Visited the school-supplies wholesaler on Tuesday. They want a scissor-linkage grabber kit (lazy tongs) for technology lessons, ages 8 to 12. Pupils build it, then pick things up with it. Expect 20,000 kits a year. Their school contracts are re-bid every spring, so they want a price that doesn't lean on one big run: €1.10 ex works, with no more than €1,500 of tooling.

What it must do:
- Work in one hand, with a thumb and one finger up to 14 mm across. The same two open and shut it, and their middles never stand more than 50 mm apart.
- Show the linkage at work: the tips move forward at least 25 mm as they close.
- Open at least 50 mm at the tips.
- Lift a rubber eraser of up to 50 g, 10 to 20 mm thick, with a 5 N squeeze. With a 20 mm eraser at the tips, they are at least 100 mm ahead of the middles of the fingers.
- Survive a 15 N squeeze.

Limits:
- Built, it goes in a tray space of 165 × 80 × 15 mm, open or shut.
- The kit weighs at most 12 g without its packing. Unbuilt, it goes in a flat pouch of 165 × 90 mm.
- Pupils build it in one 45-minute lesson without tools or glue, and no push exceeds 40 N.
- Schools hold wheels and spares for 2 mm shafts. Any shaft in the kit should be that size.
- Dry classroom use. EN 71-1 applies, with the small-parts warning for under-threes.

For whoever picks this up: we have saws, routers, laser cutters, a small moulding press, sanding, printing and a packing line. Outside firms supply us with turned parts, wire goods, springs, stampings, mouldings, sheet, card and textiles.

The designer's answer:

**What the squeeze has to do**

Two cases size the grabber. In use, a 5 N squeeze holds a 50 g eraser, which weighs 0.49 N. At worst, a child squeezes the empty, shut jaws with 15 N. The tips must also advance 25 mm, which rules out plain pliers on one pivot: from a 50 mm opening, each jaw would have to swing through 90°.

**How many crossings**

I take handles and middle links with 20 mm between pivots, and blades that reach about 46 mm beyond the jaw pivot. With handles, one pair of middle links and two jaws, a 20 mm eraser sits 126 mm ahead of the fingers. Without the middle links it would sit at 91 mm, short of the 100 mm asked. Another pair would add 37 mm to the shut length of 147 mm and overrun the 165 mm tray. So there are six links on seven pivots, with one degree of freedom.

**Short jaw levers for a wide mouth**

The handles turn only 21.8° a side. With 20 mm jaw levers the jaws would turn as little, and the tips would open 2 × 45.8 × sin 21.8° = 34 mm. Levers of 14 mm turn each jaw 43.8°, which gives 63 mm.

The price is force. With a 20 mm eraser at the tips, the jaws turn 1.71 times as fast as the handles, so 5 N gives 5 × 25.5 cos 43.3° / (1.71 × 45.8 cos 12.6°) = 1.2 N at each tip. I expect about 1 N after pivot friction. Carrying the weight and resisting the push out of the open V then takes a friction coefficient of about 0.33 with the grabber level, or 0.47 with its tips down. Rubber on wood should give that.

**Stopping short of the dead centre**

Short levers bring a trap. When the middle links reach 44.4° to the centre line, the jaw levers fall into line and a squeeze no longer closes the jaws reliably. The heel of each jaw's second layer therefore meets the other jaw's lever at 42.2°, with each lever still 16° short. At the other end the teeth meet.

**Rings that clear each other**

A spring would open the jaws, but it adds a part and eats into 5 N. Closed finger rings drive both ways. Their 15.5 mm bore takes a 14 mm finger. On straight handles the ring centres would close to 17.9 mm, and rings 23.5 mm across would overlap. Bending each ring 15° outward keeps the centres 29.6 mm apart when shut, with 6 mm between the rings, and 43 mm apart when open.

**Plywood from the laser**

The tooling limit settles this. A mould set at, say, €10,000 would add €0.50 to each kit in the first year. Laser cutting needs no tool and doesn't depend on run size. Acrylic also cuts well, but about 7.3 cm³ of it weighs 8.7 g. With 2.1 g of hardware the kit comes to 10.8 g, and a sheet 0.3 mm over size would take it past 12 g. Basswood plywood, 2 mm thick, keeps the built grabber under 8 g. Its crossed plies also hold the rings together where the face grain runs across the wall.

A router would leave round ends in the key slots, and a rule die couldn't hold 0.15 mm barbs. The laser cuts both. All twelve wooden pieces hang in one card on 0.5 mm tabs, placed away from gripping, running and stop faces, until the packing line breaks them out. The face grain runs along bars and blades.

**The bars at their crossing holes**

Bending is worst with the jaws shut: 15 N × 25.5 cos 35.5° = 311 N·mm, and it is the same at the crossing holes of the handles and the middle links. A 7.5 × 2 mm bar with a 2.1 mm hole has a section modulus of 18.3 mm³, so it sees 17 MPa. I take 28 to 37 MPa as the strength, so the bars break at a squeeze of 25 to 33 N. A 6 mm bar would see 27 MPa, which leaves nothing. A wider one runs out of room: with the jaws open, the middle link's round end already passes the jaw's shoulder with 0.2 mm to spare.

A hard pinch on shut jaws can break a bar, as nothing stops the rings first. Many 12-year-olds pinch harder than 33 N, and the splinters would be beside their fingers. The sheet must become birch plywood, as thick as tests at their full pinch require, which adds mass and cost.

**Jaws two sheets thick**

Every pivot joins a lower link to an upper one, so no spacers are needed. Single-sheet jaws would then lie in different layers and pass like shears. A plate doubles each blade so that the teeth meet in both layers. The right jaw has seven teeth and the left six, half a pitch apart, with 0.3 mm of play along the blade at each flank.

Glue is ruled out, so two plywood keys hold each plate. A key grips by its ends, whose length the laser sets, and not by its thickness, which varies by 0.2 mm either way. The long key fixes the plate along the blade and the short one across it. Each enters from below. Its barbs pass the longer lower slot and bite in the upper one, and its head carries the lower layer.

**Pivots a pupil can push together**

Screws and nuts need tools. I buy 2 × 6.5 mm headed steel pins with a 2.3 mm knurl, and push-on polyethylene collars with a 1.9 mm bore. The knurl holds in the 2.1 mm hole of the lower link, and the upper link turns on the plain shank. The middle crossing carries 33 N at a 15 N squeeze, or 33 / (2 × 2) = 8 MPa on the wood. Five collars are orange and two yellow. A 12 mm pin would stand 5 mm bare above its collar and could stab a hand or an eye. At 6.5 mm it ends 0.5 mm below the collar's top, and still 0.1 mm below with both sheets at their thinnest. That leaves the collar 1.7 mm of grip instead of 2.5 mm, so it slides at about 14 N instead of 20 N, and its hold must be tested. There is no motor, spring or cable.

**Building order**

1. Lay out the pieces. Press two pins into one handle and three into one middle link, each up to its head.
2. Key both jaws together, then press the last two pins into the left jaw link.
3. Lay the three pinned assemblies heads down. The pin and key heads are all 1 mm high, so they lie level.
4. Add the upper handle, the upper middle link and the right jaw.
5. Push each collar down on to a folded strip of the leaflet, then pull the strip out. That leaves 0.2 mm of end play.

A collar pulls off again if a link needs replacing.

**Check against the brief**

- Distance from fingers to tips with a 20 mm eraser: met, 126 mm.
- Tip opening: met, 63 mm. Advance: met, 33 mm from the handles' crossing pivot.
- Fingers: met, 15.5 mm bores with their centres at most 43 mm apart. Even a loose 9 mm finger in each keeps the middles within 50 mm.
- Tray: met, 147 mm long shut, 68 mm wide open, 8 mm high.
- Mass: not shown yet. In basswood the loose pieces and hardware weigh 7.3 × 0.55 + 2.1 = 6.1 g. The leaflet has to fit in the other 5.9 g, and its size and paper must still be set. The whole card would miss, as it weighs about 14.5 × 7.5 × 0.2 × 0.55 = 12 g without hardware. The packing line therefore breaks out the pieces and keeps the frame, which costs labour. In birch, the loose kit is still to be weighed against the 12 g.
- 2 mm shafts: met, all seven pins have 2 mm shanks.
- Dry classroom use: met, as plywood, nickel-plated steel and polyethylene all suit a dry room.
- 50 g at 5 N: to be tested with real erasers.
- 15 N squeeze: to be tested. The bars have a calculated factor of about 1.7, on an assumed strength.
- Pouch: to be tested with loose pieces, cut from a card of about 145 × 75 mm.
- Lesson time and 40 N push: to be tested. I estimate 30 N for a key and 14 N for a collar. That key is of 2 mm basswood. Birch is about 1.4 times as stiff, so the same key would take 42 N, and more in a thicker sheet. Its barbs must be cut shorter and their hold tested. The knurled pins are untried.
- EN 71-1: missed, as a hard pinch can splinter a bar beside the fingers. The covered pins are still to be tested. The small-parts warning isn't drawn yet and must go on the pouch.
- Price and tooling: not costed. Laser-cut plywood, one card and bought hardware serve them; thicker birch and breaking out the pieces count against the €1.10. Sheet, hardware, packing and the laser hours for 20,000 kits a year must be priced before release.

Weak spots still open:
- Pivot play of 0.05 mm either way grows to about 4 mm between the tips at mid stroke. Even that needs the laser set on a test hole for each batch.
- The collars hold by friction alone, and on the thickest sheets by only 1.3 mm of grip, or about 10 N. If they work off in the tests, they must be taller, on longer pins.
- On very soft sheet, a jaw's layers may part at 10 N. The order for the sheet must rule such stock out.

**Splintering bars**

The thicker birch isn't in the model below, whose basswood gives the masses and heights above. Pinch tests have to set its thickness first; the keys' barbs, the pins' length and the kit's mass then have to be worked out to suit. Sheet, keys and pins must all change before release.

design.py (build123d, millimetres) builds the pieces and their assembly, and ends with product, the parts list, where each made piece names the folder of its shop programs. Its other words: bodies: what moves as one, the first standing still; joins: how the copies of a body hold; joints: a tree, each at 0 in the pose drawn; stops: copies that meet at the end of a range; loops: pins that close a linkage; order: each copy with the way it comes from, and how far; show: about six seconds of the product at work; yearly: how many are made in a year; spec: the ratings, loads, sizes and flows of such a product; tools: tool points with their payload.

FILE: design.py
"""Wooden lazy-tongs grabber: three crossed pairs of laser-cut links on seven steel pins, worked by hand."""

from math import asin, atan2, cos, degrees, hypot, radians, sin, sqrt, tan

from build123d import *


# Sheet and bars. The wooden pieces are cut hanging in one card by break-off tabs, each of which leaves a stub
SHEET = 2  # basswood plywood, for every wooden piece
SHEET_TOLERANCE = 0.2  # either way
TAB = 0.5  # width of a tab
STUB = 0.1  # what stays of it on the piece
BAR = 7.5  # width of every bar
PITCH = 20  # pivot to pivot, on handles and middle links
LEVER = 14  # pivot to pivot, on the jaw links
SPREAD = 42  # angle of handles and middle links to the centre line, as drawn

# Finger ring
RING_OUTSIDE = 23.5
RING_BORE = 15.5
RING_REACH = 25.5  # from the handle pivot to the ring's centre
RING_ANGLE = 15  # outward of the bar

# Jaw: x runs from the jaw pivot along the middle of the teeth, y toward the blade's back
CRANK = 30  # angle between lever and blade
BACK_RADIUS = 22
BACK_CENTRE = (26.5, -8.5)
NECK = 9.1  # y of the straight edge between lever and back
SHOULDER_RADIUS = 8
NAPE_RADIUS = 2  # where the neck meets the back
BACK_TAB_ANGLE = 37  # about the back's centre, near the tip
THROAT = 12  # x at which the lever's inner edge turns toward the teeth
THROAT_ANGLE = 70
THROAT_RADIUS = 1.5
LIP_RADIUS = 0.6  # where the throat meets the toothed edge
TIP_RADIUS = 0.8
HEEL = 9  # x of the outer corner of a jaw plate's straight end, which is the opening stop
HEEL_INNER = {"left": HEEL, "right": 10.2}  # x of its inner corner
HEEL_RADIUS = 0.6  # on the left plate's inner corner

# Teeth: those of the left jaw stand half a pitch on, so that the jaws mesh
TOOTH_PITCH = 5.4
TOOTH_DEPTH = 1
TOOTH_CREST = 1.7
TOOTH_FOOT = 3.1
TOOTH_RADIUS = 1
FIRST_TOOTH = 13.4
GAPS = 6  # between the right jaw's seven teeth; the left jaw has a tooth for each

# Keys: one along the blade and one across it lock each plate to its link. A key goes in from below and grips only by its ends,
# whose length the laser sets. Its barbs pass the lower slot untouched and bite in the upper one; its head carries the lower layer.
# A thumb seats a key with about 30 N, and the four barbs of a jaw hold its layers together with 10 to 25 N.
KEY_LINE = 6.4  # y of both slots
LONG_SLOT, LONG_SLOT_AT = 6, (21.2, KEY_LINE)
SHORT_SLOT, SHORT_SLOT_AT = 4, (34.1, KEY_LINE)
SLOT_WIDTH = SHEET + SHEET_TOLERANCE  # takes a key of the thickest sheet
KEY_SUNK = 0.5  # below the jaw's upper face
KEY_HEIGHT = 2 * SHEET - KEY_SUNK  # from the head
KEY_EAR = 1  # of the head, beyond each end of the shank
KEY_SHANK = SHEET - SHEET_TOLERANCE - 0.1  # stays within the thinnest lower layer
KEY_LEAD = 0.15  # the nose starts so far inside each end of the upper slot
BARB = 0.15  # beyond each end of the upper slot
BARB_HEIGHT = SHEET + SHEET_TOLERANCE + 0.1  # of its catch, which faces the head and clears the thickest lower layer
BARB_LAND = 0.7
SLOT_RELIEF = 2 * BARB + 0.1  # the lower layer's slots are so much longer
SHANK_GRIP = 0.05  # the shank tapers, and at the head stands so far beyond each end of the lower slot

# Pivots: a headed pin is fast in the lower link by its knurl, the upper link turns on it, and a collar keeps that on.
# Each shifts 0.05 either way, which leaves the gap between the tips 4 mm of play at mid stroke.
PIN = 2  # the standard model shaft
PIN_LENGTH = 6.5  # from the head; ends inside the collar, even on the thinnest sheet
PIN_CHAMFER = 0.3
PIN_HEAD = 4
HEAD_HEIGHT = 1  # of pins and keys alike, so that the tongs lie level
KNURL = PIN + 0.3  # over the ridges
KNURL_LENGTH = 1.5  # stays within the thinnest lower layer
KNURL_RIDGES = 12
KNURL_LEAD = 25  # degrees at which the ridges run out
PIVOT_HOLE = PIN + 0.1  # in both layers: tight on the knurl, a running fit on the shank
END_PLAY = 0.2  # a slit strip of the kit's leaflet, folded double, lies under the collar while it is pushed home
COLLAR = 5
COLLAR_HEIGHT = 2.8
COLLAR_EDGE = 0.3
COLLAR_DRAFT = 1
COLLAR_BORE = PIN - 0.1  # stays under the polyethylene's yield, and slides at about 14 N
COLLAR_LEAD = 0.3  # lead-in on the side toward the wood

# Heights above the floor, on which the heads lie
LOWER_Z = HEAD_HEIGHT
UPPER_Z = LOWER_Z + SHEET
COLLAR_Z = UPPER_Z + SHEET + END_PLAY


def polar(length, angle, start=(0, 0)):
    return (start[0] + length * cos(radians(angle)), start[1] + length * sin(radians(angle)))


def lever_angle(spread):
    """Angle of the jaw levers to the centre line when the middle links stand at spread."""
    return degrees(asin(PITCH * sin(radians(spread)) / LEVER))


def spread_angle(lever):
    """Angle of the middle links to the centre line when the jaw levers stand at lever."""
    return degrees(asin(LEVER * sin(radians(lever)) / PITCH))


def tab_on(centre, radius, angle):
    """Place of a tab on a round edge; its x points away from the piece."""
    return Location(polar(radius, angle, centre), angle)


RING_CENTRE = polar(-RING_REACH, RING_ANGLE)
LEVER_EYE = polar(-LEVER, CRANK)

# Tabs, all away from the faces that grip, run or stop
BACK_TAB = tab_on(BACK_CENTRE, BACK_RADIUS, BACK_TAB_ANGLE)
HANDLE_TABS = [tab_on((PITCH, 0), BAR / 2, 0), tab_on(RING_CENTRE, RING_OUTSIDE / 2, 180)]
MIDDLE_LINK_TABS = [tab_on((PITCH, 0), BAR / 2, 0), tab_on((-PITCH, 0), BAR / 2, 180)]
JAW_LINK_TABS = [BACK_TAB, tab_on(LEVER_EYE, BAR / 2, 180 + CRANK)]
JAW_PLATE_TABS = [BACK_TAB, Location(((HEEL + THROAT) / 2, NECK), 90)]
KEY_TABS = [Location((0, KEY_HEIGHT), 90)]

# The seven axes, from the handles to the jaws
AHEAD = -90
LEVER_ANGLE = lever_angle(SPREAD)
BLADE_ANGLE = LEVER_ANGLE - CRANK
P1 = (0, 0)
P2_LEFT, P2_RIGHT = polar(PITCH, AHEAD - SPREAD, P1), polar(PITCH, AHEAD + SPREAD, P1)
P3 = polar(PITCH, AHEAD + SPREAD, P2_LEFT)
P4_LEFT, P4_RIGHT = polar(PITCH, AHEAD - SPREAD, P3), polar(PITCH, AHEAD + SPREAD, P3)
P5 = polar(LEVER, AHEAD + LEVER_ANGLE, P4_LEFT)
PIVOTS = [P1, P2_LEFT, P2_RIGHT, P3, P4_LEFT, P4_RIGHT, P5]
YELLOW_PIVOTS = [P2_LEFT, P4_RIGHT]

# Travel: shut, the teeth mesh; open, each plate's heel meets the other jaw's lever before the levers fall into line
HEEL_STOP = degrees(atan2(NECK, HEEL) + asin(BAR / 2 / hypot(HEEL, NECK)))
LEVER_LIMITS = (CRANK, (180 + CRANK - HEEL_STOP) / 2)
LEVER_TURN = [limit - LEVER_ANGLE for limit in LEVER_LIMITS]
LINK_TURN = [spread_angle(limit) - SPREAD for limit in LEVER_LIMITS]


def on_back(y, side=1):
    """The point of the blade's back at y: toward the tip, or with side -1 toward the neck."""
    return (BACK_CENTRE[0] + side * sqrt(BACK_RADIUS**2 - (y - BACK_CENTRE[1]) ** 2), y)


def on_lever(x, side):
    """The point at x of the lever's outer edge (side 1) or inner edge (side -1)."""
    return (x, x * tan(radians(CRANK)) + side * BAR / 2 / cos(radians(CRANK)))


def toothed_edge(hand):
    """Corners of the gripping edge from throat to tip. The right jaw begins and ends on a crest, the left in a hollow."""
    foot, crest = TOOTH_DEPTH / 2, -TOOTH_DEPTH / 2
    tooth = [(-TOOTH_FOOT / 2, foot), (-TOOTH_CREST / 2, crest), (TOOTH_CREST / 2, crest), (TOOTH_FOOT / 2, foot)]
    if hand == "right":
        level, corners = crest, [(FIRST_TOOTH + k * TOOTH_PITCH + x, y) for k in range(GAPS + 1) for x, y in tooth][2:-2]
    else:
        level, corners = foot, [(FIRST_TOOTH + (k + 0.5) * TOOTH_PITCH + x, y) for k in range(GAPS) for x, y in tooth]
    lip = (THROAT + (on_lever(THROAT, -1)[1] - level) / tan(radians(THROAT_ANGLE)), level)
    return lip, corners, on_back(level)


def corners_at(sketch, *points):
    return [sketch.vertices().sort_by_distance((*point, 0))[0] for point in points]


def jaw_sketch(hand, lever, relief=0):
    """The toothed blade with its two key slots, longer by relief; it runs on into the lever, or ends at the heel."""
    lip, teeth, tip = toothed_edge(hand)
    throat, nape = on_lever(THROAT, -1), on_back(NECK, -1)
    shoulder = ((NECK - on_lever(0, 1)[1]) / tan(radians(CRANK)), NECK)
    with BuildSketch() as jaw:
        with BuildLine():
            if lever:
                outer, inner = polar(BAR / 2, CRANK + 90, LEVER_EYE), polar(BAR / 2, CRANK - 90, LEVER_EYE)
                Polyline(nape, shoulder, outer)
                ThreePointArc(outer, polar(-BAR / 2, CRANK, LEVER_EYE), inner)
            else:
                inner = on_lever(HEEL_INNER[hand], -1)
                Polyline(nape, (HEEL, NECK), inner)
            Polyline(inner, throat, lip, *teeth, tip)
            RadiusArc(tip, nape, -BACK_RADIUS)
        make_face()
        fillet(corners_at(jaw, *teeth), TOOTH_RADIUS)
        fillet(corners_at(jaw, throat), THROAT_RADIUS)
        fillet(corners_at(jaw, lip), LIP_RADIUS)
        fillet(corners_at(jaw, tip), TIP_RADIUS)
        fillet(corners_at(jaw, nape), NAPE_RADIUS)
        with Locations(LONG_SLOT_AT):
            Rectangle(LONG_SLOT + relief, SLOT_WIDTH, mode=Mode.SUBTRACT)
        with Locations(SHORT_SLOT_AT):
            Rectangle(SLOT_WIDTH, SHORT_SLOT + relief, mode=Mode.SUBTRACT)
        if lever:
            fillet(corners_at(jaw, shoulder), SHOULDER_RADIUS)
            with Locations((0, 0), LEVER_EYE):
                Circle(PIVOT_HOLE / 2, mode=Mode.SUBTRACT)
        elif hand == "left":
            fillet(corners_at(jaw, inner), HEEL_RADIUS)
        with Locations(*(JAW_LINK_TABS if lever else JAW_PLATE_TABS)):
            Rectangle(2 * STUB, TAB)
    return jaw.sketch


def key_sketch(slot):
    """A key as it lies in the card: head below y = 0, then shank, neck, barb and nose."""
    neck, crest, root = slot / 2, slot / 2 + BARB, (slot + SLOT_RELIEF) / 2 + SHANK_GRIP
    with BuildSketch() as key:
        Polygon(
            (0, 0), (root, 0), (crest, KEY_SHANK), (neck, KEY_SHANK), (neck, BARB_HEIGHT), (crest, BARB_HEIGHT),
            (crest, BARB_HEIGHT + BARB_LAND), (neck - KEY_LEAD, KEY_HEIGHT), (0, KEY_HEIGHT), align=None,
        )
        mirror(about=Plane.YZ)
        Rectangle(2 * (root + KEY_EAR), HEAD_HEIGHT, align=(Align.CENTER, Align.MAX))
        with Locations(*KEY_TABS):
            Rectangle(2 * STUB, TAB)
    return key.sketch


def make_handle():
    """Finger ring on a bar; the origin is the crossing pivot. The lower handle is the same piece turned over."""
    with BuildPart() as handle:
        with BuildSketch():
            with Locations(RING_CENTRE):
                Circle(RING_OUTSIDE / 2)
            SlotCenterPoint((0, 0), (PITCH, 0), BAR)
            with Locations(RING_CENTRE):
                Circle(RING_BORE / 2, mode=Mode.SUBTRACT)
            with Locations((0, 0), (PITCH, 0)):
                Circle(PIVOT_HOLE / 2, mode=Mode.SUBTRACT)
            with Locations(*HANDLE_TABS):
                Rectangle(2 * STUB, TAB)
        extrude(amount=SHEET)
    return handle.part


def make_middle_link():
    """Round-ended bar with three pivot holes."""
    with BuildPart() as link:
        with BuildSketch():
            SlotCenterToCenter(2 * PITCH, BAR)
            with GridLocations(PITCH, 0, 3, 1):
                Circle(PIVOT_HOLE / 2, mode=Mode.SUBTRACT)
            with Locations(*MIDDLE_LINK_TABS):
                Rectangle(2 * STUB, TAB)
        extrude(amount=SHEET)
    return link.part


def make_right_jaw_link():
    """Lever and blade with seven teeth, in the upper layer."""
    with BuildPart() as link:
        extrude(jaw_sketch("right", lever=True), amount=SHEET)
    return link.part


def make_left_jaw_link():
    """Lever and blade with six teeth, in the lower layer."""
    with BuildPart() as link:
        extrude(jaw_sketch("left", lever=True, relief=SLOT_RELIEF), amount=SHEET)
    return link.part


def make_right_jaw_plate():
    """Doubles the right blade from below, so that the jaw fills both layers."""
    with BuildPart() as plate:
        extrude(jaw_sketch("right", lever=False, relief=SLOT_RELIEF), amount=SHEET)  # the heel's outer corner is that of the left plate
    return plate.part


def make_left_jaw_plate():
    """Doubles the left blade from above, so that the jaw fills both layers."""
    with BuildPart() as plate:
        extrude(jaw_sketch("left", lever=False), amount=SHEET)
    return plate.part


def make_long_key():
    """Pressed up through link and plate near the root."""
    with BuildPart() as key:
        extrude(key_sketch(LONG_SLOT), amount=SHEET)
    return key.part


def make_short_key():
    """Pressed up through link and plate near the tip."""
    with BuildPart() as key:
        extrude(key_sketch(SHORT_SLOT), amount=SHEET)
    return key.part


def make_collar():
    """Bought: push-on collar for 2 mm model shafts; the face at z = 0 lies toward the wood."""
    with BuildPart() as collar:
        with BuildSketch():
            Circle(COLLAR / 2)
        extrude(amount=COLLAR_HEIGHT, taper=COLLAR_DRAFT)
        fillet(collar.edges().sort_by(Axis.Z)[-1], COLLAR_EDGE)
        Hole(COLLAR_BORE / 2)
        chamfer(collar.edges().group_by(Axis.Z)[0].sort_by(SortBy.RADIUS)[0], COLLAR_LEAD)
    return collar.part


def make_pin():
    """Bought: flat-headed toy hinge pin with a straight knurl under the head, which bears on the work at z = 0."""
    standing = (Align.CENTER, Align.CENTER, Align.MIN)
    with BuildPart() as pin:
        with BuildSketch():
            Circle(PIN / 2)
            with PolarLocations(PIN / 2, KNURL_RIDGES):
                RegularPolygon((KNURL - PIN) / 2, 4)
        extrude(amount=KNURL_LENGTH)
        Cone(PIN / 2 + KNURL_LENGTH * tan(radians(KNURL_LEAD)), PIN / 2, KNURL_LENGTH, align=standing, mode=Mode.INTERSECT)
        Cylinder(PIN / 2, PIN_LENGTH, align=standing)
        chamfer(pin.edges().sort_by(Axis.Z)[-1], PIN_CHAMFER)
        Cylinder(PIN_HEAD / 2, HEAD_HEIGHT, align=(Align.CENTER, Align.CENTER, Align.MAX))
    return pin.part


def to_right(pivot, z, angle):
    """Place of a flat piece that runs ahead and to the right, its underside at z."""
    return Location((*pivot, z), (0, 0, AHEAD + angle))


def to_left(pivot, z, angle):
    """Place of a flat piece that is turned over and runs ahead and to the left, its underside at z."""
    return Location((*pivot, z + SHEET), (0, 0, AHEAD - angle)) * Rot(X=180)


def key_place(side, slot, turn):
    """Place of a key, on edge in a slot of the right jaw (side 1) or the left (side -1)."""
    blade = Location((*P5, LOWER_Z), (0, 0, AHEAD + side * BLADE_ANGLE))
    return blade * Location((slot[0], side * slot[1], 0), (0, 0, turn)) * Location((0, SHEET / 2, 0), (90, 0, 0))


if __name__ == "__main__":
    handle, middle_link = make_handle(), make_middle_link()
    long_key, short_key = make_long_key(), make_short_key()
    pin, collar = make_pin(), make_collar()
    assembly = Compound(children=[
        to_left(P1, LOWER_Z, SPREAD) * handle,  # Handle-1
        to_right(P1, UPPER_Z, SPREAD) * handle,  # Handle-2
        to_left(P3, LOWER_Z, SPREAD) * middle_link,  # Middle link-1
        to_right(P3, UPPER_Z, SPREAD) * middle_link,  # Middle link-2
        to_left(P5, LOWER_Z, BLADE_ANGLE) * make_left_jaw_link(),  # Left jaw link-1
        to_left(P5, UPPER_Z, BLADE_ANGLE) * make_left_jaw_plate(),  # Left jaw plate-1
        to_right(P5, UPPER_Z, BLADE_ANGLE) * make_right_jaw_link(),  # Right jaw link-1
        to_right(P5, LOWER_Z, BLADE_ANGLE) * make_right_jaw_plate(),  # Right jaw plate-1
        *[key_place(side, LONG_SLOT_AT, 0) * long_key for side in (-1, 1)],  # Long key
        *[key_place(side, SHORT_SLOT_AT, 90) * short_key for side in (-1, 1)],  # Short key
        *[Location((*at, LOWER_Z)) * pin for at in PIVOTS],  # Pin
        *[Location((*at, COLLAR_Z)) * collar for at in PIVOTS if at not in YELLOW_PIVOTS],  # Orange collar
        *[Location((*at, COLLAR_Z)) * collar for at in YELLOW_PIVOTS],  # Yellow collar
    ])

PINS = [f"Pin-{k + 1}" for k in range(len(PIVOTS))]
COLLARS = ["Orange collar-1", "Yellow collar-1", "Orange collar-2", "Orange collar-3", "Orange collar-4", "Yellow collar-2", "Orange collar-5"]
PINNED = {"Handle-1": [P1, P2_LEFT], "Middle link-1": [P2_RIGHT, P3, P4_LEFT], "Left jaw link-1": [P4_RIGHT, P5]}
LEFT_JAW = ["Left jaw link-1", "Left jaw plate-1", "Long key-1", "Short key-1"]
RIGHT_JAW = ["Right jaw plate-1", "Right jaw link-1", "Long key-2", "Short key-2"]
UP, DOWN = [0, 0, 1], [0, 0, -1]
GRIP = [2 * turn for turn in LINK_TURN]
KNUCKLE = [link + lever for link, lever in zip(LINK_TURN, LEVER_TURN)]
TIP = polar(FIRST_TOOTH + GAPS * TOOTH_PITCH, AHEAD + BLADE_ANGLE, P5)
UPPER_RING = polar(-RING_REACH, AHEAD + SPREAD + RING_ANGLE, P1)

# Forces with the jaws nearly shut. The squeeze gives 1.5 N at the tips, 1.3 N after friction, and less the wider they stand.
# The slender bars are for light objects: they break at their crossing holes from a squeeze of 25 to 33 N.
SQUEEZE = 5  # newtons at the rings
FIRM_SQUEEZE = 3 * SQUEEZE  # the most that the kit is rated for
SHUT = spread_angle(CRANK)
JAW_RATIO = PITCH * cos(radians(SHUT)) / (LEVER * cos(radians(CRANK)))
KNUCKLE_TORQUE = SQUEEZE * RING_REACH * cos(radians(SHUT + RING_ANGLE)) * 2 / (1 + JAW_RATIO)


def pins(link):
    return [PINS[PIVOTS.index(at)] for at in PINNED[link]]


def hardware(link):
    return [copies[PIVOTS.index(at)] for at in PINNED[link] for copies in (PINS, COLLARS)]


def hinge(name, on, moves, at, turns):
    return {"name": name, "type": "hinge", "on": on, "moves": moves, "at": [*at, UPPER_Z], "axis": UP, "range": sorted(turns), "holds_by": "hand"}


def from_above(*copies):
    return {"put": list(copies), "from": UP, "travel": PIN_LENGTH}


def from_below(*copies):
    return {"put": list(copies), "from": DOWN, "travel": PIN_LENGTH + HEAD_HEIGHT}


def keyed(lower, upper, *keys):
    return [{"put": [lower]}, from_above(upper), from_below(*keys)]


def pinned(link):
    return [{"put": [link]}, from_below(*pins(link))]


def plywood(folder):
    return {"folder": folder, "material": "plywood", "finish": "plywood"}


def bought_collar(colour, finish):
    name = f"push-on collar for {PIN} mm model shafts, {COLLAR} x {COLLAR_HEIGHT}, bore {COLLAR_BORE}, {colour} polyethylene"
    return {"bought": name, "material": "LDPE", "finish": finish}


# Thumb and finger are the only drive, both ways: there is no motor, supply, board or cable.
product = {
    "name": "Wooden lazy-tongs grabber kit",
    "yearly": 20000,
    "pieces": {
        "Handle": plywood("handle"),
        "Middle link": plywood("middle_link"),
        "Left jaw link": plywood("left_jaw_link"),
        "Right jaw link": plywood("right_jaw_link"),
        "Left jaw plate": plywood("left_jaw_plate"),
        "Right jaw plate": plywood("right_jaw_plate"),
        "Long key": plywood("long_key"),
        "Short key": plywood("short_key"),
        "Orange collar": bought_collar("orange", "#f58a1f plastic"),
        "Yellow collar": bought_collar("yellow", "#e8b830 plastic"),
        "Pin": {"bought": f"knurled toy hinge pin {PIN} x {PIN_LENGTH}, flat head {PIN_HEAD}, nickel-plated steel", "material": "steel", "finish": "nickel"},
    },
    "bodies": {
        "lower handle": ["Handle-1", *hardware("Handle-1")],  # in the hand both handles move; this one stands still
        "upper handle": ["Handle-2"],
        "lower link": ["Middle link-1", *hardware("Middle link-1")],
        "upper link": ["Middle link-2"],
        "left jaw": [*LEFT_JAW, *hardware("Left jaw link-1")],
        "right jaw": RIGHT_JAW,
    },
    "joins": [
        *[[pin, link, "press"] for link in PINNED for pin in pins(link)],
        *[[collar, pin, "press"] for collar, pin in zip(COLLARS, PINS)],
        *[[key, layer, "press"] for jaw in (LEFT_JAW, RIGHT_JAW) for key in jaw[2:] for layer in jaw[:2]],
    ],
    "joints": [  # the fingers work the grip; the other hinges follow it, and are held by it, through the loops
        hinge("grip", "lower handle", "upper handle", P1, GRIP),
        hinge("left elbow", "lower handle", "upper link", P2_LEFT, GRIP),
        hinge("right elbow", "upper handle", "lower link", P2_RIGHT, [-turn for turn in GRIP]),
        hinge("left knuckle", "lower link", "right jaw", P4_LEFT, KNUCKLE),
        hinge("right knuckle", "upper link", "left jaw", P4_RIGHT, [-turn for turn in KNUCKLE]),
    ],
    "loops": [
        {"between": ["upper link", "lower link"], "at": [*P3, UPPER_Z], "axis": UP},  # middle crossing: 43 degrees, as the grip
        {"between": ["left jaw", "right jaw"], "at": [*P5, UPPER_Z], "axis": UP},  # jaw pivot: 88 degrees
    ],
    "stops": [  # shut, teeth on teeth; open, heel on lever; alike in both layers
        {"joint": "grip", "at": end, "between": layer}
        for end in GRIP
        for layer in (["Right jaw link-1", "Left jaw plate-1"], ["Left jaw link-1", "Right jaw plate-1"])
    ],
    "tools": [{"on": "Right jaw link-1", "at": [*TIP, UPPER_Z], "payload_kg": 0.05}],  # the load hangs between both jaws
    "order": [  # keys and pins are pressed until their heads seat; the lower links then hold the pins upright
        {"group": "lower handle", "steps": pinned("Handle-1")},
        {"group": "lower link", "steps": pinned("Middle link-1")},
        {"group": "left jaw", "steps": [*keyed(*LEFT_JAW), from_below(*pins("Left jaw link-1"))]},
        {"group": "right jaw", "steps": keyed(*RIGHT_JAW)},
        from_above("@lower handle", "@lower link", "@left jaw"),
        from_above("Handle-2", "Middle link-2"),
        from_above("@right jaw"),
        from_above(*COLLARS),  # each stops on the strip of leaflet, which is then pulled out
    ],
    "show": [
        {"move": {"grip": GRIP[0]}, "seconds": 1.8},
        {"move": {"grip": 0}, "seconds": 1.4},
        {"move": {"grip": GRIP[0]}, "seconds": 1.4},
        {"move": {"grip": 0}, "seconds": 1.4},
    ],
    "spec": {
        "grams": 8,
        "work": [{"drive": "grip", "by": "finger", "out": "left knuckle", "travel": int(KNUCKLE[1] - KNUCKLE[0]), "newtons": round(KNUCKLE_TORQUE)}],
        "loads": [
            {"joint": "grip", "newtons": FIRM_SQUEEZE},
            {"on": "Handle-2", "newtons": FIRM_SQUEEZE, "way": [1, 0, 0], "at": [*UPPER_RING, UPPER_Z + SHEET / 2]},
        ],
    },
}
